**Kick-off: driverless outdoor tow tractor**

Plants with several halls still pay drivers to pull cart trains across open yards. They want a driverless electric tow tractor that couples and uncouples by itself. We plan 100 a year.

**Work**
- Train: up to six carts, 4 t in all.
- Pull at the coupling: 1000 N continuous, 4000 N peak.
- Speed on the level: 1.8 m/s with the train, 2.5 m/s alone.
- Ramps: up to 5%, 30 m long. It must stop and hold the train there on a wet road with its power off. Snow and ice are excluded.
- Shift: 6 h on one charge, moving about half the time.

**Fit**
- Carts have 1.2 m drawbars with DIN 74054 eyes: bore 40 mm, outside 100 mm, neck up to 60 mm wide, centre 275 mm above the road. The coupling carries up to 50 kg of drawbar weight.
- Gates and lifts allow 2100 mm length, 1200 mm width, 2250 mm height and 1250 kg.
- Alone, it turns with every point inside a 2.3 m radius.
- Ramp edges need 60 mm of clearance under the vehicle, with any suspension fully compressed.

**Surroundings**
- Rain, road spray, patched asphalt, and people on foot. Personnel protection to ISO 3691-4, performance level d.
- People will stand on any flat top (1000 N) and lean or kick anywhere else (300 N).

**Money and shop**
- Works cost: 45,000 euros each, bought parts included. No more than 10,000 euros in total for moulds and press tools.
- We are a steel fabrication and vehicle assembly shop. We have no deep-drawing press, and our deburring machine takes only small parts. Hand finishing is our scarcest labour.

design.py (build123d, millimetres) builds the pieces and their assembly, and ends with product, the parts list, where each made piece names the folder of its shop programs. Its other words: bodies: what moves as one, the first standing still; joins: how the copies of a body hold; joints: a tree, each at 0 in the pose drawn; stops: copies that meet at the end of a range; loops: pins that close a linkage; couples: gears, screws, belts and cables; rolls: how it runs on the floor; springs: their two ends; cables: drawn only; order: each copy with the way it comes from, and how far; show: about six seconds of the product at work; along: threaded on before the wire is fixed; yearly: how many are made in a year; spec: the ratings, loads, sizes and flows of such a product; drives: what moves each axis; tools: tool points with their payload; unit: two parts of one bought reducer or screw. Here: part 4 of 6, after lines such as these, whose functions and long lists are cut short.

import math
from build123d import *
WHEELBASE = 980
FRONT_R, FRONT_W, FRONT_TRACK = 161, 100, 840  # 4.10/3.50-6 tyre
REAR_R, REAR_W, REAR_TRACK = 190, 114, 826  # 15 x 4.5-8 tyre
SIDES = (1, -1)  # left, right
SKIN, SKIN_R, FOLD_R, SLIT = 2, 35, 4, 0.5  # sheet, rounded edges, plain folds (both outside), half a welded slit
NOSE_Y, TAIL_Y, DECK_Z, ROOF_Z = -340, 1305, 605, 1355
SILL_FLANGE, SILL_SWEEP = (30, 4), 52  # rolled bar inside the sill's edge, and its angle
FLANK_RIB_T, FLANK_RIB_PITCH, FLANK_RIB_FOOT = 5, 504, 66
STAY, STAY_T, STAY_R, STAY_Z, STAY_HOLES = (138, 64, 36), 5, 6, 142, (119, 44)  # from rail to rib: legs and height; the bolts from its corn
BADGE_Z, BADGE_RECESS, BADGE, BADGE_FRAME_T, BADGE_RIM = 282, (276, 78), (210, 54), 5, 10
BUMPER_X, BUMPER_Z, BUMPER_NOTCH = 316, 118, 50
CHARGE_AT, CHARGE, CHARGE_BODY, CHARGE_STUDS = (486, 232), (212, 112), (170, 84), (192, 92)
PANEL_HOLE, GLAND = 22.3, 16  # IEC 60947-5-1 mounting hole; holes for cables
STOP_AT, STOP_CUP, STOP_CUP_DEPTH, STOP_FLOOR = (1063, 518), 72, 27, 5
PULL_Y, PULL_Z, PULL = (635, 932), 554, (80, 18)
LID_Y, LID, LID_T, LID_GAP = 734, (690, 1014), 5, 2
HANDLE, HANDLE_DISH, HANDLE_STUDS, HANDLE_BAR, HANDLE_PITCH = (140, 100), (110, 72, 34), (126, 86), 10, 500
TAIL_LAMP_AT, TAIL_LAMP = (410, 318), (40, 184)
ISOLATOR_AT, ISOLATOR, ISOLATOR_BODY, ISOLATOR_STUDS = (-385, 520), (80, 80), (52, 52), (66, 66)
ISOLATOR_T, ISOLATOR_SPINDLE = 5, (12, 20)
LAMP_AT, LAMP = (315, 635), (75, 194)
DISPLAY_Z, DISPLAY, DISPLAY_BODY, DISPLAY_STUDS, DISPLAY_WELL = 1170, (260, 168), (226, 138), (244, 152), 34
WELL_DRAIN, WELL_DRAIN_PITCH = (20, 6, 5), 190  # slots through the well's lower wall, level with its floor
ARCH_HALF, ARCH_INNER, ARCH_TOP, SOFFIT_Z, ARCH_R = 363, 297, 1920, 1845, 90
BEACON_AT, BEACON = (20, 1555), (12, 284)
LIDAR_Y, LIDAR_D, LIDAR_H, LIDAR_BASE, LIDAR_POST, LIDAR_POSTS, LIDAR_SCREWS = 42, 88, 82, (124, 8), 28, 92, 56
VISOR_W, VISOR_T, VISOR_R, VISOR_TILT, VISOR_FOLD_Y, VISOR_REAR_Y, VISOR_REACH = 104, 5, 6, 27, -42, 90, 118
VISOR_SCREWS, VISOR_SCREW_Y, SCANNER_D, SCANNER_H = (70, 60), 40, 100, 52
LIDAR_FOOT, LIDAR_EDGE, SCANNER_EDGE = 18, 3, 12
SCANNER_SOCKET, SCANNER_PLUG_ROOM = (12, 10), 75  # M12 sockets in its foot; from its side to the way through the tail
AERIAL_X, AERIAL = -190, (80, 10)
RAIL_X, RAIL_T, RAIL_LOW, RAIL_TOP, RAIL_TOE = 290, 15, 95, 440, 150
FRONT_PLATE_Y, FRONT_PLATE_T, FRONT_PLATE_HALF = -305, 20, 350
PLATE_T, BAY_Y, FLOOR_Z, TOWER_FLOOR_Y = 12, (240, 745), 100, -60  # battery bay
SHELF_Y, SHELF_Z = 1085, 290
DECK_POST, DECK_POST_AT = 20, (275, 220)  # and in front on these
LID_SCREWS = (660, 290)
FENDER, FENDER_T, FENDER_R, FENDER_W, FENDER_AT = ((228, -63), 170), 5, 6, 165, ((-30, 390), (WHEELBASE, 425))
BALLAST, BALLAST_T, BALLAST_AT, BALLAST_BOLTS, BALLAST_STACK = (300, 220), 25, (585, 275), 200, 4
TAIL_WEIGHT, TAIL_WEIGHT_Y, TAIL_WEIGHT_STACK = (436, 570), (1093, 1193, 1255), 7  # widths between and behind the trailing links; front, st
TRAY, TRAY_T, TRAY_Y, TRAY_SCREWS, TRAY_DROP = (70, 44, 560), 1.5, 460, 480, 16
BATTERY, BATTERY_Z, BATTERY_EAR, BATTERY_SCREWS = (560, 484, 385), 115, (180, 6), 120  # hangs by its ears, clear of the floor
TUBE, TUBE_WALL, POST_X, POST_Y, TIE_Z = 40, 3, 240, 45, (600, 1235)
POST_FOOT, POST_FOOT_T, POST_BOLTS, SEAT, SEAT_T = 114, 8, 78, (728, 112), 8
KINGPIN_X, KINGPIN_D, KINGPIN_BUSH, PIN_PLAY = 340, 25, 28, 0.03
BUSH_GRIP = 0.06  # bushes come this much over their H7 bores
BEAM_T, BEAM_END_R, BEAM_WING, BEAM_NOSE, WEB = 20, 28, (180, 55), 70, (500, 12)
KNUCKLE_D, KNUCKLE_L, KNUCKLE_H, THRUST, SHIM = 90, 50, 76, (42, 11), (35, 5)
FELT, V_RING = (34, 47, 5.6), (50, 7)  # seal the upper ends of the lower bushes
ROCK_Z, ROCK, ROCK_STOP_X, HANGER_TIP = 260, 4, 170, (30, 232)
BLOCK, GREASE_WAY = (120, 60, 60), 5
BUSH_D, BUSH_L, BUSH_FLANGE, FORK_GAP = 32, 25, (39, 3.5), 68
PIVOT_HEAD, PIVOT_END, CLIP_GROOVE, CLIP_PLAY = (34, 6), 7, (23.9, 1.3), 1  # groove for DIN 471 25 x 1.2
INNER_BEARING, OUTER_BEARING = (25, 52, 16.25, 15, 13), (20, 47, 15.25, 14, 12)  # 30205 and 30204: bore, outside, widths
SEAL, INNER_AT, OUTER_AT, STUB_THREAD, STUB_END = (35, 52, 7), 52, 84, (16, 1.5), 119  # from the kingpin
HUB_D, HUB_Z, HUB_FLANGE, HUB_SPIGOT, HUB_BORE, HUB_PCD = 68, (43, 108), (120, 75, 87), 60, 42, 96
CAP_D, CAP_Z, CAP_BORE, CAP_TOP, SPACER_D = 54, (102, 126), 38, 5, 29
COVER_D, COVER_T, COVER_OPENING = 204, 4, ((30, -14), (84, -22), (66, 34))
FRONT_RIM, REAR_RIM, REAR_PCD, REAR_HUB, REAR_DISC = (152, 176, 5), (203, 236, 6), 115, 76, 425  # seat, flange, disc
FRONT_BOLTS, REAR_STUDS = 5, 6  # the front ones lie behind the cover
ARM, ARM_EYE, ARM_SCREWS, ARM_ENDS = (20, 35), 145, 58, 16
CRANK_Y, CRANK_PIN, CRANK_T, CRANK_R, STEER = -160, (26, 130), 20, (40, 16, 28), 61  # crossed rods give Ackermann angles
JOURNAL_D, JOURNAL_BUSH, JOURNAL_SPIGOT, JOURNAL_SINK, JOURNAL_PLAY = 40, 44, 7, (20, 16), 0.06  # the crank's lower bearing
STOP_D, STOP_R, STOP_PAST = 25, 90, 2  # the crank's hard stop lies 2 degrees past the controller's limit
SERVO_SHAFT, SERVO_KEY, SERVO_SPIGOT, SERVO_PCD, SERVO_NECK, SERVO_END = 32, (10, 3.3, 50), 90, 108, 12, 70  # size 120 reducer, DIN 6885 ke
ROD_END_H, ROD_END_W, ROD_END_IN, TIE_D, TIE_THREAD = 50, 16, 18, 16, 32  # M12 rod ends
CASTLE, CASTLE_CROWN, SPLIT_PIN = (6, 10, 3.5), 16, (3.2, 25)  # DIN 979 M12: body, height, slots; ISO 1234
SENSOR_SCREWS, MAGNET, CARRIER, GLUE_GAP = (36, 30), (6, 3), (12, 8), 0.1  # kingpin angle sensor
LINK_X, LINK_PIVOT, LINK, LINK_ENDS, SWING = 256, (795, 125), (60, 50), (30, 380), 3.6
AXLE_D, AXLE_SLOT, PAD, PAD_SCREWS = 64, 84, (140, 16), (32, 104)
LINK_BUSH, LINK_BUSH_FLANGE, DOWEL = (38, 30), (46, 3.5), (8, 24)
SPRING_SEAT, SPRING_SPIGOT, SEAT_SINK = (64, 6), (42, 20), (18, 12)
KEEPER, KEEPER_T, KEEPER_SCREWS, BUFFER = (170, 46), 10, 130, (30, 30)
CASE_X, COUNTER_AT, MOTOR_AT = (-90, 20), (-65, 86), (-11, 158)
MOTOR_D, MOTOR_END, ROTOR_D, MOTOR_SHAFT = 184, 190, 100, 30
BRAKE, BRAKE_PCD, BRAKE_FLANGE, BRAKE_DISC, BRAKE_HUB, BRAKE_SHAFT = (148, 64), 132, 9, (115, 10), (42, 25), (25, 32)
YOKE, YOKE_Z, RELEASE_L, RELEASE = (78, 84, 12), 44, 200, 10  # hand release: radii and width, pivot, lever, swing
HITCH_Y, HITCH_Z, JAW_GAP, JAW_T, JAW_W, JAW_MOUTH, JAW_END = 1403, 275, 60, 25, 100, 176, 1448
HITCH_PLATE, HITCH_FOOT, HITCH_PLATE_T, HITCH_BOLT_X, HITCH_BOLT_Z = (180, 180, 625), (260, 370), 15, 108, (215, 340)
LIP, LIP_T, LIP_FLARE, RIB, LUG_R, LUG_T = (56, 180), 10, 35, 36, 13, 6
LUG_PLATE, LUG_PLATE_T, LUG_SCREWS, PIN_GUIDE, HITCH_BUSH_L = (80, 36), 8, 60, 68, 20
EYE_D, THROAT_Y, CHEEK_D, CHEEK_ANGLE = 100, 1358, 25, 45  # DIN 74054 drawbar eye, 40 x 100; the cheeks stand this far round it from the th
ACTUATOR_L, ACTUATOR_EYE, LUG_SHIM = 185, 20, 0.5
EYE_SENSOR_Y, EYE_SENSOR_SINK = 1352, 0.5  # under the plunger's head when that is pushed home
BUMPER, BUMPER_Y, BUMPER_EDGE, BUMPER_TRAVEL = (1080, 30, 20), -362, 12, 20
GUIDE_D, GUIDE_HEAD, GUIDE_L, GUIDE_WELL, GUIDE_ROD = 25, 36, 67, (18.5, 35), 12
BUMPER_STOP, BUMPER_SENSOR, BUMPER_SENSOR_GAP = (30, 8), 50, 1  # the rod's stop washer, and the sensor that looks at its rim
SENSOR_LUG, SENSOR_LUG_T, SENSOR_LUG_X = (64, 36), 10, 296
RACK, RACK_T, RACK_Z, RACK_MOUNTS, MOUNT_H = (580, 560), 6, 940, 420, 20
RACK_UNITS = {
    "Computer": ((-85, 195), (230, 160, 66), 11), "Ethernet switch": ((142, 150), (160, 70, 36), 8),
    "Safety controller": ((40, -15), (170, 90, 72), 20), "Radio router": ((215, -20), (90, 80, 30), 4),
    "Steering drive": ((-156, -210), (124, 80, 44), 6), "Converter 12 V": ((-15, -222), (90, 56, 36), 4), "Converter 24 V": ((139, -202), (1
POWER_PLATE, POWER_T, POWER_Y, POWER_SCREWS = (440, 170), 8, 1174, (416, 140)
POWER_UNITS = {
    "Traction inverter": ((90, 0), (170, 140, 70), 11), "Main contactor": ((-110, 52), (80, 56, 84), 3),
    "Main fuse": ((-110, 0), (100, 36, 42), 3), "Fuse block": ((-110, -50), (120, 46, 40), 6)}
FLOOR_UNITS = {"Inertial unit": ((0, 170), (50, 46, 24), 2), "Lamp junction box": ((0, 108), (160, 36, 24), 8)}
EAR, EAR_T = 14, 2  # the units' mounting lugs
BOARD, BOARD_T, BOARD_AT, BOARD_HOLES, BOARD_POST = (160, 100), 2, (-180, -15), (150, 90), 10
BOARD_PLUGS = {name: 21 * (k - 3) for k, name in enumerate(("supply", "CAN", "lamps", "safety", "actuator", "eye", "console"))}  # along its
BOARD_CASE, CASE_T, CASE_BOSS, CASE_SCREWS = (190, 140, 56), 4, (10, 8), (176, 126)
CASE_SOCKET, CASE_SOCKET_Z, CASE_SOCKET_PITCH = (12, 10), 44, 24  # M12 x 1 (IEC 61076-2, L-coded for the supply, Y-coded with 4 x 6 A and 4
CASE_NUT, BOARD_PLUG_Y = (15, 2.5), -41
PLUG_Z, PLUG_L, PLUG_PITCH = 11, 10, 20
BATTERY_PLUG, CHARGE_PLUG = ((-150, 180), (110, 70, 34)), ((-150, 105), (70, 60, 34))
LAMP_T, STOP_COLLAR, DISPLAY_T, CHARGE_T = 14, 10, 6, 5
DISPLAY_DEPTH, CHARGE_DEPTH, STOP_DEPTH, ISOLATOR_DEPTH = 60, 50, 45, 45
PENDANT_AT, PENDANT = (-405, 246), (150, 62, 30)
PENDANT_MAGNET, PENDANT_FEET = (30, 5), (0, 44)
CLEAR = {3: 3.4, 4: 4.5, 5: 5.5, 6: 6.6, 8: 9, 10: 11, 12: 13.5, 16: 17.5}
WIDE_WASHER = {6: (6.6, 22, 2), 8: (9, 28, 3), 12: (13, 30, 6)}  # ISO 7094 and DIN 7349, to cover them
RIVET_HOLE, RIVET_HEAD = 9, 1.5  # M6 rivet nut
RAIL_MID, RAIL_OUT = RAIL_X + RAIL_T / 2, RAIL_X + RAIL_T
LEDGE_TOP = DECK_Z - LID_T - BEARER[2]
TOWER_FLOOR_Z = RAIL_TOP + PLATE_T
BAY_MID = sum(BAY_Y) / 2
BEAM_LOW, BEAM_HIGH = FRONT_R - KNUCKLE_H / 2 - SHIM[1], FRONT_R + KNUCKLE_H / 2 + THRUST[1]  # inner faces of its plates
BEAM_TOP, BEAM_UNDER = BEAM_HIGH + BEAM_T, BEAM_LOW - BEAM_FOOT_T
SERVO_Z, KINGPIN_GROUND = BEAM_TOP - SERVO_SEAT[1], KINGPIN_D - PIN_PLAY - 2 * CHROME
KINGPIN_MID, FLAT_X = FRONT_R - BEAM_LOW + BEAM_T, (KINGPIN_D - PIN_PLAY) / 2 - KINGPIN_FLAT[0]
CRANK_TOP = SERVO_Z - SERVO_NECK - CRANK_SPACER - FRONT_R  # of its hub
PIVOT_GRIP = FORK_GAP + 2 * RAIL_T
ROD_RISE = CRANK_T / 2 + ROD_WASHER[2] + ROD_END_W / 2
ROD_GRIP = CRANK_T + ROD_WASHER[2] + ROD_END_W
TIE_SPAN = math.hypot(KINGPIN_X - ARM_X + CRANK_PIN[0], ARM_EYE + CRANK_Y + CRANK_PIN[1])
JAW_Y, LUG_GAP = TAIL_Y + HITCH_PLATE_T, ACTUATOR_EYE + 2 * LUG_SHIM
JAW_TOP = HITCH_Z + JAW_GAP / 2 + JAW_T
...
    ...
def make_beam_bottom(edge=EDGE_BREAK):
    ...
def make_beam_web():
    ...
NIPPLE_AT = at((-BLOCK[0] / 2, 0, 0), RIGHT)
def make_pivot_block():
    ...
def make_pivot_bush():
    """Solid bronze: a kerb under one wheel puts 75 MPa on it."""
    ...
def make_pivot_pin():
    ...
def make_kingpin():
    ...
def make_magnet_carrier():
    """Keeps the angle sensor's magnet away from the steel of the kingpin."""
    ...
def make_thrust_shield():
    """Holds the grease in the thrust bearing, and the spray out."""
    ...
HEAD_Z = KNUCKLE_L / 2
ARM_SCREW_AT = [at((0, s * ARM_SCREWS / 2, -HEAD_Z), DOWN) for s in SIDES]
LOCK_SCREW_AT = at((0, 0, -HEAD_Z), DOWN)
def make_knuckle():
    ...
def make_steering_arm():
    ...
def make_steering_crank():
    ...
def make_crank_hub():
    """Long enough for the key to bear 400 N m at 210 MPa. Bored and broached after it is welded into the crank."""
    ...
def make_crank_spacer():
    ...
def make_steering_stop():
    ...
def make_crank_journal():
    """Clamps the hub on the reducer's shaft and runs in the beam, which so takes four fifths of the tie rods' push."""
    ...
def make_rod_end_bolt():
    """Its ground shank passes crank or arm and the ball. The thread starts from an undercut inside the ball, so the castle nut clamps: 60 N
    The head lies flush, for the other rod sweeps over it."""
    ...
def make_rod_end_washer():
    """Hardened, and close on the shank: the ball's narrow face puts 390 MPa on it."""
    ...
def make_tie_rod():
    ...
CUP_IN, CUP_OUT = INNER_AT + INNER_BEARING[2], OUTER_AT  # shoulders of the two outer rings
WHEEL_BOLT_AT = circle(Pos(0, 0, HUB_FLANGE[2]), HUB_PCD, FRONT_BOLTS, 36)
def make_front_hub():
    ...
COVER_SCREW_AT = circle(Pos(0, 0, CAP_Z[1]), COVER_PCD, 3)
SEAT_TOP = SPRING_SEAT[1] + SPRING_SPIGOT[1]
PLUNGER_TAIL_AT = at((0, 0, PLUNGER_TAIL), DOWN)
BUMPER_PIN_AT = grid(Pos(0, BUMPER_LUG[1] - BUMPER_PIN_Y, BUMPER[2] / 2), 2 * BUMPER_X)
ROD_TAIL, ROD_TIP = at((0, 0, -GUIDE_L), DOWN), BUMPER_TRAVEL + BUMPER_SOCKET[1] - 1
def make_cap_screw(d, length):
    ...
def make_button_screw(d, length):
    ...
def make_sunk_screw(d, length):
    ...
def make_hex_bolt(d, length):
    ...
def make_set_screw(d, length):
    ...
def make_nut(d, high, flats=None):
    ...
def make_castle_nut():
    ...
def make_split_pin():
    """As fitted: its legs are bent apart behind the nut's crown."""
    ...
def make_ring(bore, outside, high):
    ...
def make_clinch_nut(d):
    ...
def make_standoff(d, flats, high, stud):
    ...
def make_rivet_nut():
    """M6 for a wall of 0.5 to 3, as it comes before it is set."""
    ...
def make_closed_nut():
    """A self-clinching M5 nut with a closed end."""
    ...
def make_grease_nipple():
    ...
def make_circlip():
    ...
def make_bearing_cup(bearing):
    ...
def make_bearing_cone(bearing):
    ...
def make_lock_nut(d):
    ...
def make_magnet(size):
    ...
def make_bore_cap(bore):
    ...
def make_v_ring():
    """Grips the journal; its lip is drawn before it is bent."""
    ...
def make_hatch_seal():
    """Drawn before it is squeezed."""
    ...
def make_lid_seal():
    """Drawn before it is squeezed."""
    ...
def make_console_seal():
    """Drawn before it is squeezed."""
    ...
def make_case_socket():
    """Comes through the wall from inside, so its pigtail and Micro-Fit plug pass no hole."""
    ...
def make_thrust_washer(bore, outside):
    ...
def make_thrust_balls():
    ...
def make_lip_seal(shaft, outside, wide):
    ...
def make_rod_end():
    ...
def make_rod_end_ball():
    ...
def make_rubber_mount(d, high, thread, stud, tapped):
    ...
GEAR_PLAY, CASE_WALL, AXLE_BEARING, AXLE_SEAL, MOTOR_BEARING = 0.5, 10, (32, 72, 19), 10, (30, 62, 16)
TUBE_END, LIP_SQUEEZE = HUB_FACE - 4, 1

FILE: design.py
# ================================================================ steering gearmotor and hitch actuator (bought
def make_steering_gearmotor():
    with BuildPart() as case:
        disc(SERVO_SPIGOT - 0.05, 2 - SERVO_NECK, 0)
        disc(120, 0, 112)  # two planetary stages
        pad((90, 90), 112, 142, 8)
        pad((80, 80), 142, 246, 14)  # servo motor
        disc(66, 246, 272)  # encoder
        pad((22, 44), 196, 232, 4, (48, 0))  # plugs
        disc(40.2, -SERVO_NECK, 40, Mode.SUBTRACT)
        with Locations(*circle(Location(), SERVO_PCD, 4, 45)):
            Cylinder(4, 18, align=ON_BASE, mode=Mode.SUBTRACT)
    return case.part


def make_steering_shaft():
    with BuildPart() as shaft:
        disc(40, -SERVO_NECK, 39.8)
        disc(SERVO_SHAFT - 0.02, -SERVO_END, -SERVO_NECK)
        with Locations((0, SERVO_SHAFT / 2, 2 - SERVO_END)):
            Box(SERVO_KEY[0] - 0.02, 6, SERVO_KEY[2], align=ON_BASE)
        disc(12, -SERVO_END, 28 - SERVO_END, Mode.SUBTRACT)
    return shaft.part


def make_actuator():
    """Hangs from its rear eye at the origin, the motor toward the vehicle."""
    with BuildPart() as housing:
        Cylinder(ACTUATOR_EYE / 2, ACTUATOR_EYE, rotation=(0, 90, 0))
        Box(ACTUATOR_EYE, ACTUATOR_EYE, 16, align=UNDER)
        pad((44, 82), -45, -15, 21, (0, -19))
        with Locations((0, -38, -45)):
            Cylinder(18, 60, align=UNDER)
        with BuildSketch(Plane.XY.offset(-15)), Locations((0, -38)):
            RegularPolygon(5, 6, major_radius=False)
        extrude(amount=10)  # winds the rod by hand
        disc(33, -45, 18 - ACTUATOR_L)
        disc(36, 30 - ACTUATOR_L, 18 - ACTUATOR_L)  # wiper cap
        disc(16.3, -45, -ACTUATOR_L, Mode.SUBTRACT)
        drill([at((0, 0, 0), LEFT)], 6.2, ACTUATOR_EYE)
    return housing.part


def make_actuator_rod():
    with BuildPart() as rod:
        disc(16, -10, ACTUATOR_L - 47)
        drill([at((0, 0, 0), AFT)], 6.1, 10)
    return rod.part


# ================================================================ electrical units (bought)
def make_battery():
    (wide, long, high), ear = BATTERY, RAIL_TOP - BATTERY_Z
    with BuildPart() as pack:
        pad((wide - 6, long - 6), 0, high, 10)
        pad((wide, long), high - 30, high, 12)  # lid
        pad((2 * RAIL_OUT + 6, BATTERY_EAR[0]), ear, ear + BATTERY_EAR[1], 6)
        drill(grid(Pos(0, 0, ear), 2 * RAIL_MID, BATTERY_SCREWS), CLEAR[10], BATTERY_EAR[1])
        for centre, plug in (BATTERY_PLUG, CHARGE_PLUG):  # keyed, with their pilot contacts
            pad(plug[:2], high, high + plug[2], 5, centre)
        for s in SIDES:
            pad((14, 140), high, high + 36, 6, (s * (wide / 2 - 30), 0))  # lifting handles
            with Locations((s * (wide / 2 - 30), 0, high)):
                Box(20, 110, 24, align=ON_BASE, mode=Mode.SUBTRACT)
    return pack.part


def plug_row(size, count, upright):
    """Where a unit's plugs stand, in one to three rows: on its lower edge, or on its top."""
    most = min(count, size[0] // PLUG_PITCH)
    spots = [((k % most - (most - 1) / 2) * PLUG_PITCH, k // most * PLUG_PITCH) for k in range(count)]
    return [Pos(x, 2 * row, size[2]) if upright else Pos(x, -size[1] / 2, PLUG_Z + row) * Rot(90, 0, 0) for x, row in spots]


def make_unit(size, plugs, upright=False, ribs=0):
    """A housed unit on mounting lugs."""
    wide, high, deep = size
    with BuildPart() as unit:
        pad((wide + 2 * EAR, high), 0, EAR_T, 4)
        pad((wide, high), 0, deep, 4)
        drill(lugs(Location(), size), CLEAR[4])
        if ribs:
            with Locations((0, 0, deep)), GridLocations(wide / (ribs + 1), 0, ribs, 1):
                Box(wide / (ribs + 1) - 3, high, 16, mode=Mode.SUBTRACT)
        with Locations(*plug_row(size, plugs, upright)):
            Cylinder(8, PLUG_L, align=ON_BASE)
    return unit.part


CASE_SOCKET_AT = {name: Pos(CASE_SOCKET_PITCH * (k - 3), -BOARD_CASE[1] / 2, CASE_SOCKET_Z) * Rot(90, 0, 0) for k, name in enumerate(BOARD_PLUGS)}
BOARD_POST_AT, CASE_SCREW_AT = grid(Pos(0, 0, CASE_BOSS[1]), *BOARD_HOLES), grid(Pos(0, 0, BOARD_CASE[2]), *CASE_SCREWS)


def make_board_case():
    wide, high, deep = BOARD_CASE
    with BuildPart() as case:
        pad((wide + 2 * EAR, high), 0, EAR_T, 4)
        pad((wide, high), 0, deep, 6)
        pad((wide - 2 * CASE_T, high - 2 * CASE_T), CASE_T, deep, 2, mode=Mode.SUBTRACT)
        for places, tall, d in ((BOARD_POST_AT, CASE_BOSS[1], 3), (CASE_SCREW_AT, deep, 4)):
            with Locations(*places):
                Cylinder(CASE_BOSS[0] / 2, tall, align=UNDER)
                Cylinder(d / 2, 2.2 * d, align=UNDER, mode=Mode.SUBTRACT)
        drill(lugs(Location(), BOARD_CASE), CLEAR[4])
        drill(CASE_SOCKET_AT.values(), 12.2, 2 * CASE_T)
    return case.part


def make_board_case_lid():
    with BuildPart() as lid:
        pad(BOARD_CASE[:2], BOARD_CASE[2], BOARD_CASE[2] + CASE_T, 6)
        drill(CASE_SCREW_AT, CLEAR[4], 2 * CASE_T)
    return lid.part


def make_lidar(d, high, sockets=()):
    """The foot, and the head that turns on it."""
    with BuildPart() as lidar:
        disc(d, 0, LIDAR_FOOT)
        disc(d - 30, 0, high - 10)
        with Locations(*grid(Location(), LIDAR_SCREWS)):
            Cylinder(2.5, 9, align=ON_BASE, mode=Mode.SUBTRACT)
        for socket in sockets:
            with Locations(socket):
                Cylinder(SCANNER_SOCKET[0] / 2, 2 * SCANNER_SOCKET[1])
    return lidar.part


def make_lidar_window(d, high, edge):
    with BuildPart() as cap:
        disc(d - 2, LIDAR_FOOT, high)
        fillet(cap.edges().group_by(Axis.Z)[-1], edge)
        disc(d - 30, LIDAR_FOOT, high - 10, Mode.SUBTRACT)
    return cap.part


def make_aerial():
    with BuildPart() as aerial:
        disc(AERIAL[0], 0, AERIAL[1])
        fillet(aerial.edges().group_by(Axis.Z)[-1], 0.8 * AERIAL[1])
        disc(GLAND - 1, -10, 0)
    return aerial.part


def make_lamp(size):
    with BuildPart() as lamp:
        pad(size, 0, LAMP_T, 9)
        fillet(lamp.edges().group_by(Axis.Z)[-1], 5)
        with Locations(*lamp_screws([Location()])):
            Cylinder(2.5, 11.5, align=ON_BASE, mode=Mode.SUBTRACT)
        disc(GLAND - 4, -10, 0)  # plug
    return lamp.part


def make_signal_strip():
    with BuildPart() as strip:
        pad([v + 5 for v in BEACON], 0, 3, 6)
        pad(BEACON, -10, 0, 3.8)
    return strip.part


def make_bezel(size, body, studs, high, deep, well=4):
    """A unit that is let into a panel and held by four M4 studs."""
    with BuildPart() as unit:
        pad(size, 0, high, 6)
        chamfer(unit.edges().group_by(Axis.Z)[-1], 1.5)
        pad(body, -deep, 0, 4)
        pad([v - 4 for v in body], high - well, high, 3, mode=Mode.SUBTRACT)
        with Locations(*grid(Location(), *studs)):
            Cylinder(2, 10, align=UNDER)
    return unit.part


def make_display():
    """Rain leaves the well at its lowest edge, and falls behind the console to the road."""
    with BuildPart() as display:
        add(make_bezel(DISPLAY, DISPLAY_BODY, DISPLAY_STUDS, DISPLAY_T, DISPLAY_DEPTH, DISPLAY_WELL))
        with Locations(*grid(Pos(0, -DISPLAY_BODY[1] / 2, DISPLAY_T - DISPLAY_WELL), WELL_DRAIN_PITCH)):
            Box(*WELL_DRAIN, align=ON_BASE, mode=Mode.SUBTRACT)
    return display.part


def make_pane(body, high, well=4):
    with BuildPart() as pane:
        pad([v - 7 for v in body], high - well, high - well + 2, 3)
    return pane.part


def make_isolator():
    with BuildPart() as switch:
        add(make_bezel(ISOLATOR, ISOLATOR_BODY, ISOLATOR_STUDS, ISOLATOR_T, ISOLATOR_DEPTH))
        drill([Location()], *ISOLATOR_SPINDLE)
    return switch.part


def make_isolator_knob():
    with BuildPart() as knob:
        disc(ISOLATOR_SPINDLE[0], -ISOLATOR_SPINDLE[1], ISOLATOR_T)
        disc(ISOLATOR_BODY[0] - 8, ISOLATOR_T - 4, ISOLATOR_T + 6)
        pad((12, ISOLATOR_BODY[0] - 8), ISOLATOR_T + 6, ISOLATOR_T + 24, 5)
    return knob.part


def make_panel_fitting(collar, high, deep, top=None):
    """A 22 mm panel fitting: collar, threaded barrel, and the grip or cap on top."""
    with BuildPart() as fitting:
        turned((0, -deep), (19, -deep), (19, -14), (22, -14), (22, 0), (collar, 0), (collar, high - 1), (collar - 3, high), (0, high))
        if top == "grip":
            pad((7, 22), high, high + 12, 3)
        elif top:
            turned((0, high), (top, high), (top, high + 2), (top - 3, high + 3), (0, high + 3))
    return fitting.part


def make_stop_head():
    with BuildPart() as head:
        disc(40, 18, 34)
        fillet(head.edges().group_by(Axis.Z)[-1], 8)
        disc(18, STOP_COLLAR, 18)
    return head.part


def make_flush_pull():
    with BuildPart() as pull:
        pad([v + 8 for v in PULL], 0, 1.5, 5)
        pad(PULL, -12, 0, 3.8)
        pad([v - 4 for v in PULL], -10, 1.5, 2, mode=Mode.SUBTRACT)
    return pull.part


def make_lid_handle():
    """A closed dish with a bar across it."""
    long, wide, deep = HANDLE_DISH
    with BuildPart() as handle:
        pad(HANDLE, 0, 1.5, 8)
        pad((long, wide), -deep, 0, 10)
        pad((long - 3, wide - 3), 1.5 - deep, 1.5, 8.5, mode=Mode.SUBTRACT)
        with Locations((0, 0, 1 - HANDLE_BAR / 2)):
            Cylinder(HANDLE_BAR / 2, long - 1, rotation=(0, 90, 0))
        with Locations(*grid(Location(), *HANDLE_STUDS)):
            Cylinder(2, 12, align=UNDER)
    return handle.part


def make_angle_sensor():
    with BuildPart() as sensor:
        disc(44, 0, 22)
        pad((40, SENSOR_SCREWS[1] + 12), 0, 4, 5, (10 - SENSOR_SCREWS[0] + 3, 0))
        disc(KINGPIN_BUSH + 2, 0, 1.5, Mode.SUBTRACT)
        drill(SENSOR_HOLES, CLEAR[4])
    return sensor.part


def make_eye_sensor():
    with BuildPart() as sensor:
        disc(12, -35, -EYE_SENSOR_SINK)
    return sensor.part


def make_bumper_sensor():
    with BuildPart() as sensor:
        disc(12, 0, BUMPER_SENSOR)
    return sensor.part


def make_safety_edge():
    with BuildPart() as edge:
        Box(BUMPER[0], BUMPER_EDGE, BUMPER[2], align=(Align.CENTER, Align.MAX, Align.CENTER))
        fillet(edge.edges().filter_by(Axis.X).group_by(Axis.Y)[0], 8)
    return edge.part


def make_pendant():
    with BuildPart() as pendant:
        pad(PENDANT[:2], 0, PENDANT[2], 26)
        fillet(pendant.edges().group_by(Axis.Z)[-1], 10)
        with Locations(*grid(Pos(0, 0, PENDANT[2]), PENDANT[0] / 2)):
            Cylinder(9, 8, align=ON_BASE)  # thumb sticks
        drill([Pos(x, 0) for x in PENDANT_FEET], PENDANT_MAGNET[0] + GLUE_GAP, PENDANT_MAGNET[1])
    return pendant.part


# ================================================================ where the copies stand
def by_side(places, *local):
    return [places[s] * p for s in SIDES for p in local or [Location()]]


def raised(z):
    return Pos(0, 0, z)


FLIP = Rot(180, 0, 0)
KINGPINS = grid(Location(), 2 * KINGPIN_X)
STOPS = lift(CUPS, STOP_FLOOR - STOP_CUP_DEPTH) + CHEEK_STOPS
LIDAR_BASE_ON = LIDAR_ON * raised(LIDAR_POST)
BUMPER_ON, HITCH_ON, CASE_ON = Pos(0, BUMPER_Y, BUMPER_Z), Pos(0, HITCH_Y), RACK_ON * Pos(*BOARD_AT)
LOWER_JAW_ON = HITCH_ON * raised(HITCH_Z - JAW_GAP / 2 - JAW_T)
SERVO_ON, BRAKE_ON = Pos(0, CRANK_Y, SERVO_Z), MOTOR_ON * raised(MOTOR_END)
FRONT_TREAD, REAR_TREAD = FRONT_TRACK / 2 - KINGPIN_X, REAR_TRACK / 2
JOURNAL_ON, LEVER_ON = Pos(0, CRANK_Y, BEAM_LOW - BEAM_T), BRAKE_ON * raised(YOKE_Z)
ROD_TAILS = [guide * ROD_TAIL for guide in GUIDES]
ACTUATOR_BOLT_ON = at((LUG_GAP / 2 + LUG_T, HITCH_Y, ACTUATOR_Z), LEFT)
UNITS = {**{name: (RACK_ON * Pos(*centre), (size, plugs, False)) for name, (centre, size, plugs) in RACK_UNITS.items()},
         **{name: (base * Pos(*centre), (size, plugs, True)) for base, units in ((POWER_ON, POWER_UNITS), (FLOOR_ON, FLOOR_UNITS)) for name, (centre, size, plugs) in units.items()}}
PENDANT_ON = Pos(*PENDANT_AT, DECK_Z)

PLACES = {
    "Rail": grid(Location(), 2 * RAIL_MID),
    "Bulkhead": [Pos(0, BAY_Y[0] - PLATE_T), Pos(0, BAY_Y[1])],
    "Axle hanger": [Pos(0, -FORK_GAP / 2 - RAIL_T), Pos(0, FORK_GAP / 2)],
    "Deck post": grid(Pos(0, DECK_POST_AT[1], TOWER_FLOOR_Z), 2 * DECK_POST_AT[0]),
    "Link lug": grid(Pos(0, *LINK_PIVOT), 2 * (RAIL_X - FORK_GAP) - RAIL_T),
    "Sensor lug": grid(Pos(0, FRONT_PLATE_Y, BUMPER_Z), 2 * SENSOR_LUG_X - SENSOR_LUG_T),
    "Fender": [p for y, z in FENDER_AT for p in grid(Pos(0, y, z), 2 * RAIL_OUT + FENDER_W)],
    "Ballast plate": [p for k in range(BALLAST_STACK) for p in lift(BALLAST_ON, k * BALLAST_T)],
    "Tail weight": [raised(SHELF_Z - (k + 1) * BALLAST_T) for k in range(TAIL_WEIGHT_STACK)],
    "Axle keeper": KEEPER_ON,
    "Cable tray": [p * Pos(0, TRAY_DROP) for p in TRAY_ON],
    "Bump stop": [at((s * RAIL_MID, WHEELBASE, BUMP_Z + BUFFER[1]), DOWN) for s in SIDES],
    "Post foot": POST_FEET,  # shimmed until the arch seat meets the shell; the shims aren't drawn
    "Post washer": lift(POST_BOLT_AT, POST_FOOT_T),
    "Tower post": lift(POST_FEET, POST_FOOT_T),
    "Tower tie": [Pos(TUBE / 2 - POST_X, POST_Y, z) * Rot(0, 90, 0) for z in TIE_Z],
    "Rubber mount": lift([RACK_ON * p for p in RACK_MOUNT_AT], -RACK_T - MOUNT_H),
    "Rivet nut": lift([RACK_ON * p for p in RACK_MOUNT_AT], -RACK_T - MOUNT_H - RIVET_HEAD),
    "Board standoff": [CASE_ON * p for p in BOARD_POST_AT],
    "Case socket": [CASE_ON * p for p in CASE_SOCKET_AT.values()],
    "Case socket nut": [CASE_ON * p for p in CASE_SOCKET_AT.values()],
    "Sill flange": grid(Pos(0, SILL_MID, SILL_CENTRE_Z), 2 * SKIN_INSIDE - SILL_FLANGE[0]),
    "Flank rib": [Pos(s * SKIN_INSIDE, SILL_MID - e * FLANK_RIB_PITCH / 2) * Rot(0, 0, 90 + 90 * s) for s in SIDES for e in SIDES],
    "Flank stay": STAYS,
    "Stay washer": STAY_RAIL_AT + STAY_RIB_AT,
    "Stay nut": behind(STAY_RIB_AT, STAY_T + FLANK_RIB_T),
    "Ledge pad": LEDGE_SCREW_AT,  # shimmed where it stands off its horn; the shims aren't drawn
    "Ledge washer": LEDGE_SCREW_AT,
    "Nose washer": NOSE_SCREW_AT,
    "Lid bearer": grid(Pos(0, LID_Y, LEDGE_TOP), LID_SCREWS[0]),
    "Lid handle": [LID_ON * p for p in HANDLE_AT],
    "Handle nut": behind([LID_ON * p for p in HANDLE_STUD_AT], LID_T),
    "Isolator nut": behind(grid(ISOLATOR_ON, *ISOLATOR_STUDS)),
    "Stop cup": CUPS,
    "Stop button": STOPS,
    "Stop button head": STOPS,
    "Flush pull": DECK_PULLS + [HATCH_ON * HATCH_PULL_ON],
    "Sonar": SONARS,
    "Pendant magnet": [PENDANT_ON * Pos(x, 0) for x in PENDANT_FEET],
    "Tail lamp": TAIL_LAMPS,
    "Head lamp": LAMPS,
    "Selector switch": BUTTONS[::3],
    "Push button": BUTTONS[1:3],
    "Service socket": SOCKETS,
    "Shell ring nut": behind(STOPS[:2], STOP_FLOOR) + behind([*SONARS, SOUNDER_ON, CAMERA_ON]),
    "Console ring nut": behind(CHEEK_STOPS + SOCKETS + BUTTONS),
    "Charging port nut": behind(grid(CHARGE_ON, *CHARGE_STUDS)),
    "Display nut": behind(grid(DISPLAY_ON, *DISPLAY_STUDS)),
    "Hatch nut": behind(HATCH_SCREW_AT),
    "Console nut": lift(CONSOLE_SCREW_AT, SKIN),
    "Lidar post nut": behind(LIDAR_POST_AT),
    "Arch cover": ARCH_COVERS,
    "Arch cover nut": behind(ARCH_COVER_SCREW_AT),
    "Arch cheek": grid(Location(), 2 * ARCH_INNER + SKIN),
    "Arch foot": ARCH_FEET,  # bedded on sealant, which isn't drawn
    "Signal strip": BEACONS,
    "Lidar post": LIDAR_POST_AT,
    "Scanner": SCANNERS,
    "Scanner window": SCANNERS,
    "Pivot pin": lift(PIVOTS, PIVOT_GRIP / 2),
    "Circlip": behind(PIVOTS, PIVOT_GRIP / 2 + CLIP_PLAY + 0.05),
    "Pivot bush": lift(PIVOTS[:1] + behind(PIVOTS[:1], 0), BLOCK[1] / 2),
    "Link bush": lift(PIVOTS[1:] + behind(PIVOTS[1:], 0), LINK[0] / 2),
    "Kingpin bush": lift(KINGPINS, BEAM_HIGH) + behind(lift(KINGPINS, BEAM_LOW), 0),
    "Kingpin": [p * Rot(0, 0, 90 - 90 * s) for s, p in zip(SIDES, lift(KINGPINS, BEAM_LOW - BEAM_T))],
    "Magnet carrier": lift(KINGPINS, BEAM_TOP),
    "Sensor magnet": lift(KINGPINS, BEAM_TOP - MAGNET[1]),
    "Angle sensor": lift(ANGLE_SENSORS, BEAM_TOP),
    "Kingpin shim": lift(KINGPINS, BEAM_LOW),
    "Kingpin felt": lift(KINGPINS, BEAM_LOW),
    "Kingpin cap": lift(KINGPINS, BEAM_UNDER),
    "Thrust shaft washer": lift(KINGPINS, BEAM_HIGH - THRUST[1]),
    "Thrust ball cage": lift(KINGPINS, BEAM_HIGH - THRUST[1] / 2),
    "Thrust shield": lift(KINGPINS, BEAM_HIGH - THRUST[1]),
    "Thrust housing washer": behind(lift(KINGPINS, BEAM_HIGH), 0),
    "Knuckle": by_side(STUB),
    "Steering arm": by_side(STUB),
    "Tie rod": lift(ROD_ENDS[::2], -TIE_SPAN / 2),
    "Rod end": ROD_ENDS,
    "Rod end ball": ROD_ENDS,
    "Rod end washer": lift(ROD_BOLT_AT, CRANK_T / 2 - ROD_RISE),
    "Rod end bolt": behind(ROD_BOLT_AT, ROD_GRIP - ROD_END_W / 2),
    "Rod end nut": lift(ROD_BOLT_AT, ROD_END_W / 2),
    "Split pin": [p * Pos(CASTLE_CROWN / 2, 0, ROD_END_W / 2 + sum(CASTLE[:2]) / 2) * Rot(0, 90, 0) for p in ROD_BOLT_AT],
    "Jam nut": lift(ROD_ENDS, -ROD_END_H - 6),
    "Front hub": by_side(STUB),
    "Hub seal": by_side(STUB, raised(HUB_Z[0] + 1)),
    "Inner bearing cup": by_side(STUB, raised(CUP_IN) * FLIP),
    "Inner bearing cone": by_side(STUB, raised(CUP_IN) * FLIP),
    "Outer bearing cup": by_side(STUB, raised(CUP_OUT)),
    "Outer bearing cone": by_side(STUB, raised(CUP_OUT)),
    "Bearing spacer": by_side(STUB),
    "Hub washer": by_side(STUB, raised(CUP_OUT + OUTER_BEARING[2])),
    "Hub nut": by_side(STUB, raised(CUP_OUT + OUTER_BEARING[2] + 3)),
    "Hub lock nut": by_side(STUB, raised(CUP_OUT + OUTER_BEARING[2] + 3 + 8)),
    "Hub cap": by_side(STUB),
    "Front rim": by_side(STUB, raised(FRONT_TREAD)),
    "Front tyre": by_side(STUB, raised(FRONT_TREAD)),
    "Wheel cover": by_side(STUB, raised(CAP_Z[1])),
    "Wheel bolt": by_side(STUB, *lift(WHEEL_BOLT_AT, FRONT_RIM[2])),
    "Trailing link": by_side(LINKS),

    "Link dowel": by_side(LINKS, *lift(DOWEL_AT, -DOWEL[1] / 2)),
    "Spring seat": SPRING_SEATS,
    "Rear spring": lift(SPRING_SEATS[:2], SPRING_SEAT[1]),
    "Half shaft": by_side(HALF_AXLE),
    "Axle bearing": by_side(HALF_AXLE, raised(TUBE_END - AXLE_SEAL - AXLE_BEARING[2])),
    "Axle seal": by_side(HALF_AXLE, raised(TUBE_END) * FLIP),
    "Motor bearing": [MOTOR_ON * raised(z) for z in (CASE_X[1] + CASE_WALL, MOTOR_END - CASE_WALL - MOTOR_BEARING[2])],
    "Rear rim": by_side(HALF_AXLE, raised(REAR_TREAD)),
    "Rear tyre": by_side(HALF_AXLE, raised(REAR_TREAD)),
    "Wheel nut": by_side(HALF_AXLE, *circle(raised(REAR_DISC + REAR_RIM[2]), REAR_PCD, REAR_STUDS, 36)),
    "Hitch lip": [Pos(0, JAW_END + LIP_T * math.sin(math.radians(LIP_FLARE)), HITCH_Z + s * JAW_GAP / 2) * Rot(0, 90 - 90 * s, 0) * Rot(LIP_FLARE, 0, 0) for s in SIDES],
    "Jaw cheek": [Pos(0, THROAT_Y + EYE_D / 2, HITCH_Z) * Rot(0, 0, s * CHEEK_ANGLE) * Pos(0, -(EYE_D + 1 + CHEEK_D) / 2) for s in SIDES],
    "Hitch bush": [HITCH_ON * raised(z) for z in (HITCH_Z - JAW_GAP / 2 - HITCH_BUSH_L, JAW_TOP - JAW_T, JAW_TOP + JAW_T - HITCH_BUSH_L)],
    "Hitch rib": grid(Pos(0, JAW_Y, JAW_TOP), JAW_W - LIP_T),
    "Actuator lug": grid(HITCH_ON * raised(ACTUATOR_Z), LUG_GAP + LUG_T),
    "Actuator shim": [sideways(s, ACTUATOR_EYE / 2, HITCH_Y, ACTUATOR_Z) for s in SIDES],
    "Grommet": [BUMPER_WAY],
    "Lidar grommet": [LIDAR_ON],
    "Scanner grommet": [SCANNER_WAY, REAR_SCANNER_WAY],
    "Cable gland": lift(HITCH_WAY_AT, HITCH_PLATE_T),
    "Bumper guide": GUIDES,
    "Bumper rod": [Plane(p.position, x_dir=UP, z_dir=FORE).location for p in GUIDES],
    "Bumper pin": lift([BUMPER_ON * p for p in BUMPER_PIN_AT], -BUMPER[2]),
    "Bumper spring": lift(GUIDES, -GUIDE_WELL[1]),
    "Bumper stop washer": ROD_TAILS,
    "Bumper sensor": BUMPER_SENSORS,
    "Bumper sensor nut": lift(BUMPER_SENSORS, BUMPER_X - BUMPER_STOP[0] / 2 - BUMPER_SENSOR_GAP - SENSOR_LUG_X + SENSOR_LUG_T),
}

CAP, BUTTON, SUNK, HEX, SET = "ISO4762", "ISO7380", "ISO10642", "ISO4017", "ISO4026"
SCREWS = {  # standard, thread, length, places; all but those of lid and hatch go in with medium threadlocker
    "Ballast bolt": (HEX, 12, 120, [p for side in lift(BALLAST_ON, BALLAST_STACK * BALLAST_T) for p in grid(side, BALLAST_BOLTS)]),
    "Tail weight bolt": (HEX, 12, 190, lift(TAIL_WEIGHT_BOLT_AT, TAIL_WEIGHT_STACK * BALLAST_T)),
    "Keeper bolt": (HEX, 12, 25, [p for side in lift(KEEPER_ON, KEEPER_T) for p in grid(side, KEEPER_SCREWS)]),
    "Tray screw": (CAP, 6, 12, [p for side in lift(TRAY_ON, TRAY_T) for p in grid(side, TRAY_SCREWS)]),
    "Battery bolt": (HEX, 10, 25, BATTERY_SCREW_AT),
    "Post bolt": (CAP, 12, 25, lift(POST_BOLT_AT, POST_FOOT_T + WIDE_WASHER[12][2])),
    "Mount screw": (CAP, 6, 12, [RACK_ON * p for p in RACK_MOUNT_AT]),
    "Rack unit screw": (CAP, 4, 8, lift([RACK_ON * p for p in RACK_LUG_AT], EAR_T)),
    "Board screw": (CAP, 3, 6, lift(PLACES["Board standoff"], BOARD_POST + BOARD_T)),
    "Case screw": (CAP, 4, 12, lift([CASE_ON * p for p in CASE_SCREW_AT], CASE_T)),
    "Power plate screw": (CAP, 6, 16, grid(POWER_ON, *POWER_SCREWS)),
    "Power unit screw": (CAP, 4, 8, lift(unit_lugs(POWER_ON, POWER_UNITS) + unit_lugs(FLOOR_ON, FLOOR_UNITS), EAR_T)),
    "Ledge screw": (BUTTON, 6, 20, lift(LEDGE_SCREW_AT, WIDE_WASHER[6][2])),
    "Nose screw": (CAP, 8, 25, lift(NOSE_SCREW_AT, WIDE_WASHER[8][2])),
    "Stay screw": (HEX, 8, 20, lift(STAY_RAIL_AT, WIDE_WASHER[8][2])),
    "Stay bolt": (HEX, 8, 25, lift(STAY_RIB_AT, WIDE_WASHER[8][2])),
    "Lid screw": (SUNK, 6, 16, LID_SCREW_AT),
    "Hatch screw": (BUTTON, 5, 12, lift(HATCH_SCREW_AT, 2 * SKIN)),
    "Tail lamp screw": (CAP, 5, 12, behind(lamp_screws(TAIL_LAMPS))),
    "Head lamp screw": (CAP, 5, 12, behind(lamp_screws(LAMPS))),
    "Console screw": (CAP, 6, 10, behind(CONSOLE_SCREW_AT)),
    "Arch screw": (CAP, 8, 20, behind(ARCH_BOLT_AT, SKIN + SEAT_T)),
    "Arch cover screw": (BUTTON, 5, 8, lift(ARCH_COVER_SCREW_AT, SKIN)),
    "Lidar base screw": (BUTTON, 5, 16, lift(LIDAR_POST_AT, LIDAR_POST + LIDAR_BASE[1])),
    "Lidar screw": (CAP, 5, 16, behind(grid(LIDAR_BASE_ON, LIDAR_SCREWS), 0)),
    "Visor screw": (BUTTON, 6, 16, lift(VISOR_SCREW_AT, VISOR_T)),
    "Scanner screw": (BUTTON, 5, 12, [p for scanner in SCANNERS for p in behind(grid(scanner, LIDAR_SCREWS), VISOR_T)]),
    "Scanner bolt": (CAP, 8, 25, lift(SCANNER_BOLT_AT, VISOR_T)),
    "Gearmotor screw": (CAP, 8, 35, behind(lift(SERVO_SCREW_AT, BEAM_HIGH), BEAM_T)),
    "Crank screw": (CAP, 12, 65, behind([JOURNAL_ON], -JOURNAL_SINK[1])),
    "Kingpin set screw": (SET, 10, 16, by_side(STUB, LOCK_SCREW_AT * raised(16 + FLAT_X - HEAD_Z))),
    "Arm screw": (CAP, 10, 50, by_side(STUB, *lift(ARM_SCREW_AT, ARM[1]))),
    "Angle sensor screw": (CAP, 4, 12, lift(SENSOR_SCREW_AT, BEAM_TOP + 4)),
    "Cover screw": (BUTTON, 5, 10, by_side(STUB, *lift(COVER_SCREW_AT, COVER_T))),
    "Axle screw": (CAP, 12, 35, by_side(LINKS, *lift(PAD_SCREW_AT, PAD[1]))),
    "Seat screw": (CAP, 10, 25, lift(SPRING_SEATS, SEAT_TOP - SEAT_SINK[1])),
    "Brake screw": (CAP, 6, 80, [MOTOR_ON * p for p in lift(BRAKE_SCREW_AT, BRAKE[1])]),
    "Hitch bolt": (HEX, 16, 50, lift(HITCH_BOLT_AT, HITCH_PLATE_T)),
    "Actuator bolt": (CAP, 6, 40, [ACTUATOR_BOLT_ON]),
    "Lug screw": (CAP, 8, 20, lift(LUG_SCREW_AT, LUG_PLATE_T)),
    "Plunger screw": (CAP, 6, 12, [PLUNGER_ON * PLUNGER_TAIL_AT * raised(1.6)]),
    "Bumper stop screw": (CAP, 6, 20, lift(ROD_TAILS, BUMPER_STOP[1])),
}
PLACES.update({name: screw[3] for name, screw in SCREWS.items()})


def make_screw(name):
    standard, d, length, _ = SCREWS[name]
    return {CAP: make_cap_screw, BUTTON: make_button_screw, SUNK: make_sunk_screw, HEX: make_hex_bolt, SET: make_set_screw}[standard](d, length)


def placed(name, piece=None):
    piece = piece or make_screw(name)
    return [place * piece for place in PLACES[name]]


def unit(name, ribs=0):
    place, shape = UNITS[name]
    return place * make_unit(*shape, ribs)


if __name__ == "__main__":
    assembly = Compound(children=[
        *placed("Rail", make_rail()),  # Rail
        Location() * make_front_plate(),  # Front plate-1
        *placed("Sensor lug", make_sensor_lug()),  # Sensor lug
        Location() * make_rear_plate(),  # Rear plate-1
        *placed("Bulkhead", make_bulkhead()),  # Bulkhead
        Location() * make_battery_floor(),  # Battery floor-1
        Location() * make_tower_floor(),  # Tower floor-1
        *placed("Deck post", make_deck_post()),  # Deck post
        Location() * make_rear_shelf(),  # Rear shelf-1
        *placed("Axle hanger", make_axle_hanger()),  # Axle hanger
        *placed("Link lug", make_link_lug()),  # Link lug
        *placed("Fender", make_fender()),  # Fender
        *placed("Ballast plate", make_ballast_plate()),  # Ballast plate
        *placed("Ballast bolt"),  # Ballast bolt
        *placed("Tail weight", make_tail_weight()),  # Tail weight
        *placed("Tail weight bolt"),  # Tail weight bolt
        *placed("Axle keeper", make_axle_keeper()),  # Axle keeper
        *placed("Keeper bolt"),  # Keeper bolt
        *placed("Cable tray", make_cable_tray()),  # Cable tray
        *placed("Tray screw"),  # Tray screw
        *placed("Bump stop", make_rubber_mount(*BUFFER, 8, 20, 0)),  # Bump stop
        *placed("Pivot pin", make_pivot_pin()),  # Pivot pin
        *placed("Circlip", make_circlip()),  # Circlip

        *placed("Post foot", make_post_foot()),  # Post foot
        *placed("Tower post", make_tower_post()),  # Tower post
        *placed("Tower tie", make_tower_tie()),  # Tower tie
        BROW_ON * raised(-SKIN) * make_arch_seat(),  # Arch seat-1
        *placed("Post washer", make_ring(*WIDE_WASHER[12])),  # Post washer
        *placed("Post bolt"),  # Post bolt
        *placed("Rivet nut", make_rivet_nut()),  # Rivet nut
        *placed("Rubber mount", make_rubber_mount(MOUNT_H, MOUNT_H, 6, 18, 8)),  # Rubber mount
        RACK_ON * make_electronics_plate(),  # Electronics plate-1
        *placed("Mount screw"),  # Mount screw
        unit("Computer", ribs=18),  # Computer-1
        unit("Radio router"),  # Radio router-1
        unit("Ethernet switch"),  # Ethernet switch-1
        unit("Safety controller"),  # Safety controller-1
        unit("Steering drive", ribs=10),  # Steering drive-1
        unit("Converter 24 V", ribs=14),  # Converter 24 V-1
        unit("Converter 12 V", ribs=10),  # Converter 12 V-1
        unit("Fuse block"),  # Fuse block-1
        *placed("Rack unit screw"),  # Rack unit screw
        *placed("Board standoff", make_standoff(3, 5.5, BOARD_POST, 6)),  # Board standoff
        CASE_ON * raised(BOARD_Z) * make_vehicle_board(),  # Vehicle board-1
        *placed("Board screw"),  # Board screw
        CASE_ON * make_board_case(),  # Board case-1
        CASE_ON * make_board_case_lid(),  # Board case lid-1
        *placed("Case screw"),  # Case screw
        *placed("Case socket", make_case_socket()),  # Case socket
        *placed("Case socket nut", make_nut(12, *CASE_NUT[::-1])),  # Case socket nut
        POWER_ON * make_power_plate(),  # Power plate-1
        *placed("Power plate screw"),  # Power plate screw
        unit("Traction inverter"),  # Traction inverter-1
        unit("Main contactor"),  # Main contactor-1
        unit("Main fuse"),  # Main fuse-1
        unit("Inertial unit"),  # Inertial unit-1
        unit("Lamp junction box"),  # Lamp junction box-1
        *placed("Power unit screw"),  # Power unit screw
        Pos(0, BAY_MID, BATTERY_Z) * make_battery(),  # Battery-1
        *placed("Battery bolt"),  # Battery bolt

        Location() * make_nose(),  # Nose-1
        Location() * make_left_flank(),  # Left flank-1
        Location() * make_right_flank(),  # Right flank-1
        *placed("Sill flange", make_sill_flange()),  # Sill flange
        *placed("Flank rib", make_flank_rib()),  # Flank rib
        *placed("Flank stay", make_flank_stay()),  # Flank stay
        *placed("Stay washer", make_ring(*WIDE_WASHER[8])),  # Stay washer
        *placed("Stay screw"),  # Stay screw
        *placed("Stay bolt"),  # Stay bolt
        *placed("Stay nut", make_lock_nut(8)),  # Stay nut
        Location() * make_tail(),  # Tail-1
        Location() * make_tail_top(),  # Tail top-1
        Location() * make_cowl(),  # Cowl-1
        Location() * make_deck(),  # Deck-1
        Location() * make_left_tower_side(),  # Left tower side-1
        Location() * make_right_tower_side(),  # Right tower side-1
        Location() * make_tower_brow(),  # Tower brow-1
        Location() * make_tower_roof(),  # Tower roof-1
        Location() * make_tower_lintel(),  # Tower lintel-1
        Location() * make_tower_back(),  # Tower back-1
        Location() * make_deck_ledge(),  # Deck ledge-1
        *placed("Ledge pad", make_ledge_pad()),  # Ledge pad
        Location() * make_nose_shelf(),  # Nose shelf-1
        *placed("Ledge washer", make_ring(*WIDE_WASHER[6])),  # Ledge washer
        *placed("Nose washer", make_ring(*WIDE_WASHER[8])),  # Nose washer
        *placed("Ledge screw"),  # Ledge screw
        *placed("Nose screw"),  # Nose screw
        LID_ON * make_deck_lid(),  # Deck lid-1
        *placed("Lid screw"),  # Lid screw
        LID_ON * make_deck_rim(),  # Deck rim-1
        *placed("Lid bearer", make_lid_bearer()),  # Lid bearer
        Pos(0, LID_Y, LEDGE_TOP) * make_lid_seal(),  # Lid seal-1
        *placed("Lid handle", make_lid_handle()),  # Lid handle
        *placed("Handle nut", make_nut(4, 3.2)),  # Handle nut
        HATCH_ON * make_hatch_rim(),  # Hatch rim-1
        HATCH_ON * make_hatch_seal(),  # Hatch seal-1
        HATCH_ON * make_hatch(),  # Hatch-1
        *placed("Hatch nut", make_closed_nut()),  # Hatch nut
        *placed("Hatch screw"),  # Hatch screw
        *placed("Flush pull", make_flush_pull()),  # Flush pull
        BADGE_ON * raised(-SKIN) * make_badge_frame(),  # Badge frame-1
        BADGE_ON * raised(-SKIN - BADGE_FRAME_T) * make_badge_back(),  # Badge back-1
        BADGE_ON * raised(-SKIN - BADGE_FRAME_T) * make_nameplate(),  # Nameplate-1
        *placed("Stop cup", make_stop_cup()),  # Stop cup
        *placed("Stop button", make_panel_fitting(30, STOP_COLLAR, STOP_DEPTH)),  # Stop button
        *placed("Stop button head", make_stop_head()),  # Stop button head
        *placed("Sonar", make_panel_fitting(26, 3, 30)),  # Sonar
        *placed("Shell ring nut", make_nut(22, 5, 27)),  # Shell ring nut
        CHARGE_ON * make_bezel(CHARGE, CHARGE_BODY, CHARGE_STUDS, CHARGE_T, CHARGE_DEPTH),  # Charging port-1
        CHARGE_ON * make_pane(CHARGE_BODY, CHARGE_T),  # Charging port flap-1
        *placed("Charging port nut", make_nut(4, 3.2)),  # Charging port nut
        *placed("Tail lamp", make_lamp(TAIL_LAMP)),  # Tail lamp
        *placed("Tail lamp screw"),  # Tail lamp screw
        SOUNDER_ON * make_panel_fitting(30, 8, 30, 22),  # Sounder-1
        CAMERA_ON * make_panel_fitting(28, 8, 30, 16),  # Rear camera-1
        ISOLATOR_ON * make_isolator(),  # Isolator-1
        ISOLATOR_ON * make_isolator_knob(),  # Isolator knob-1
        *placed("Isolator nut", make_nut(4, 3.2)),  # Isolator nut
        PENDANT_ON * make_pendant(),  # Pendant-1
        *placed("Pendant magnet", make_magnet(PENDANT_MAGNET)),  # Pendant magnet

        Location() * make_console(),  # Console-1
        Location() * make_left_cheek(),  # Left cheek-1
        Location() * make_right_cheek(),  # Right cheek-1
        CORD_ON * make_console_seal(),  # Console seal-1
        *placed("Console nut", make_clinch_nut(6)),  # Console nut
        *placed("Console screw"),  # Console screw
        *placed("Head lamp", make_lamp(LAMP)),  # Head lamp
        *placed("Head lamp screw"),  # Head lamp screw
        SIGN_ON * make_sign(),  # Sign-1
        DISPLAY_ON * make_display(),  # Display-1
        DISPLAY_ON * make_pane(DISPLAY_BODY, DISPLAY_T, DISPLAY_WELL),  # Display glass-1
        *placed("Display nut", make_nut(4, 3.2)),  # Display nut
        *placed("Selector switch", make_panel_fitting(30, 8, 40, "grip")),  # Selector switch
        *placed("Push button", make_panel_fitting(30, 8, 40, 22)),  # Push button
        *placed("Service socket", make_panel_fitting(28, 6, 30, 24)),  # Service socket
        *placed("Console ring nut", make_nut(22, 5, 27)),  # Console ring nut

        Location() * make_arch_band(),  # Arch band-1
        Location() * make_arch_front(),  # Arch front-1
        Location() * make_arch_back(),  # Arch back-1
        Location() * make_arch_soffit(),  # Arch soffit-1
        *placed("Arch cover nut", make_clinch_nut(5)),  # Arch cover nut
        *placed("Arch cover", make_arch_cover()),  # Arch cover
        *placed("Arch cover screw"),  # Arch cover screw
        *placed("Arch cheek", make_arch_cheek()),  # Arch cheek
        *placed("Arch foot", make_arch_foot()),  # Arch foot
        *placed("Arch screw"),  # Arch screw
        *placed("Signal strip", make_signal_strip()),  # Signal strip
        *placed("Lidar post nut", make_clinch_nut(5)),  # Lidar post nut
        *placed("Lidar post", make_standoff(5, 8, LIDAR_POST, 8)),  # Lidar post
        LIDAR_BASE_ON * make_lidar_base(),  # Lidar base-1
        *placed("Lidar base screw"),  # Lidar base screw
        LIDAR_BASE_ON * raised(LIDAR_BASE[1]) * make_lidar(LIDAR_D, LIDAR_H),  # Lidar-1
        LIDAR_BASE_ON * raised(LIDAR_BASE[1]) * make_lidar_window(LIDAR_D, LIDAR_H, LIDAR_EDGE),  # Lidar window-1
        *placed("Lidar screw"),  # Lidar screw
        Pos(0, VISOR_SCREW_Y, SOFFIT_Z + SKIN) * make_visor_pad(),  # Visor pad-1
        Location() * make_visor(),  # Visor-1
        *placed("Visor screw"),  # Visor screw
        *placed("Scanner", make_lidar(SCANNER_D, SCANNER_H, SCANNER_SOCKET_AT)),  # Scanner
        *placed("Scanner window", make_lidar_window(SCANNER_D, SCANNER_H, SCANNER_EDGE)),  # Scanner window
        *placed("Scanner screw"),  # Scanner screw
        Location() * make_scanner_shelf(),  # Scanner shelf-1
        *placed("Scanner bolt"),  # Scanner bolt
        AERIAL_ON * make_aerial(),  # Aerial-1

        raised(BEAM_HIGH) * make_beam_top(),  # Beam top-1
        raised(BEAM_LOW) * make_beam_web(),  # Beam web-1
        raised(BEAM_UNDER) * make_beam_bottom(),  # Beam bottom-1
        raised(ROCK_Z) * make_pivot_block(),  # Pivot block-1
        raised(ROCK_Z) * NIPPLE_AT * make_grease_nipple(),  # Grease nipple-1
        *placed("Pivot bush", make_pivot_bush()),  # Pivot bush
        *placed("Kingpin bush", make_ring(KINGPIN_D, KINGPIN_BUSH + BUSH_GRIP, BEAM_T)),  # Kingpin bush
        *placed("Kingpin", make_kingpin()),  # Kingpin
        *placed("Kingpin shim", make_ring(KINGPIN_D, *SHIM)),  # Kingpin shim
        *placed("Kingpin felt", make_ring(*FELT)),  # Kingpin felt
        *placed("Kingpin cap", make_bore_cap(KINGPIN_BUSH)),  # Kingpin cap
        *placed("Kingpin set screw"),  # Kingpin set screw
        *placed("Thrust shaft washer", make_thrust_washer(KINGPIN_D, THRUST[0] - 0.2)),  # Thrust shaft washer
        *placed("Thrust ball cage", make_thrust_balls()),  # Thrust ball cage
        *placed("Thrust shield", make_thrust_shield()),  # Thrust shield
        *placed("Magnet carrier", make_magnet_carrier()),  # Magnet carrier
        *placed("Thrust housing washer", make_thrust_washer(KINGPIN_D + 1, THRUST[0])),  # Thrust housing washer
        *placed("Sensor magnet", make_magnet(MAGNET)),  # Sensor magnet
        *placed("Angle sensor", make_angle_sensor()),  # Angle sensor
        *placed("Angle sensor screw"),  # Angle sensor screw
        *placed("Knuckle", make_knuckle()),  # Knuckle
        *placed("Steering arm", make_steering_arm()),  # Steering arm
        *placed("Arm screw"),  # Arm screw
        SERVO_ON * make_steering_gearmotor(),  # Steering gearmotor-1
        SERVO_ON * make_steering_shaft(),  # Steering shaft-1
        *placed("Gearmotor screw"),  # Gearmotor screw
        CRANK_ON * make_steering_crank(),  # Steering crank-1

        CRANK_ON * make_crank_hub(),  # Crank hub-1
        CRANK_ON * Pos(0, -STOP_R) * make_steering_stop(),  # Steering stop-1
        CRANK_ON * raised(CRANK_TOP) * make_crank_spacer(),  # Crank spacer-1
        JOURNAL_ON * make_crank_journal(),  # Crank journal-1
        JOURNAL_ON * make_ring(JOURNAL_D, JOURNAL_BUSH + BUSH_GRIP, BEAM_T),  # Journal bush-1
        JOURNAL_ON * raised(BEAM_T) * make_v_ring(),  # Journal seal-1
        Pos(0, CRANK_Y, BEAM_UNDER) * make_bore_cap(JOURNAL_BUSH),  # Journal cap-1
        *placed("Crank screw"),  # Crank screw
        *placed("Tie rod", make_tie_rod()),  # Tie rod
        *placed("Rod end", make_rod_end()),  # Rod end
        *placed("Rod end ball", make_rod_end_ball()),  # Rod end ball
        *placed("Jam nut", make_nut(12, 6)),  # Jam nut
        *placed("Rod end washer", make_rod_end_washer()),  # Rod end washer
        *placed("Rod end bolt", make_rod_end_bolt()),  # Rod end bolt
        *placed("Rod end nut", make_castle_nut()),  # Rod end nut
        *placed("Split pin", make_split_pin()),  # Split pin
        *placed("Front hub", make_front_hub()),  # Front hub
        *placed("Hub seal", make_lip_seal(*SEAL)),  # Hub seal
        *placed("Inner bearing cup", make_bearing_cup(INNER_BEARING)),  # Inner bearing cup
        *placed("Inner bearing cone", make_bearing_cone(INNER_BEARING)),  # Inner bearing cone
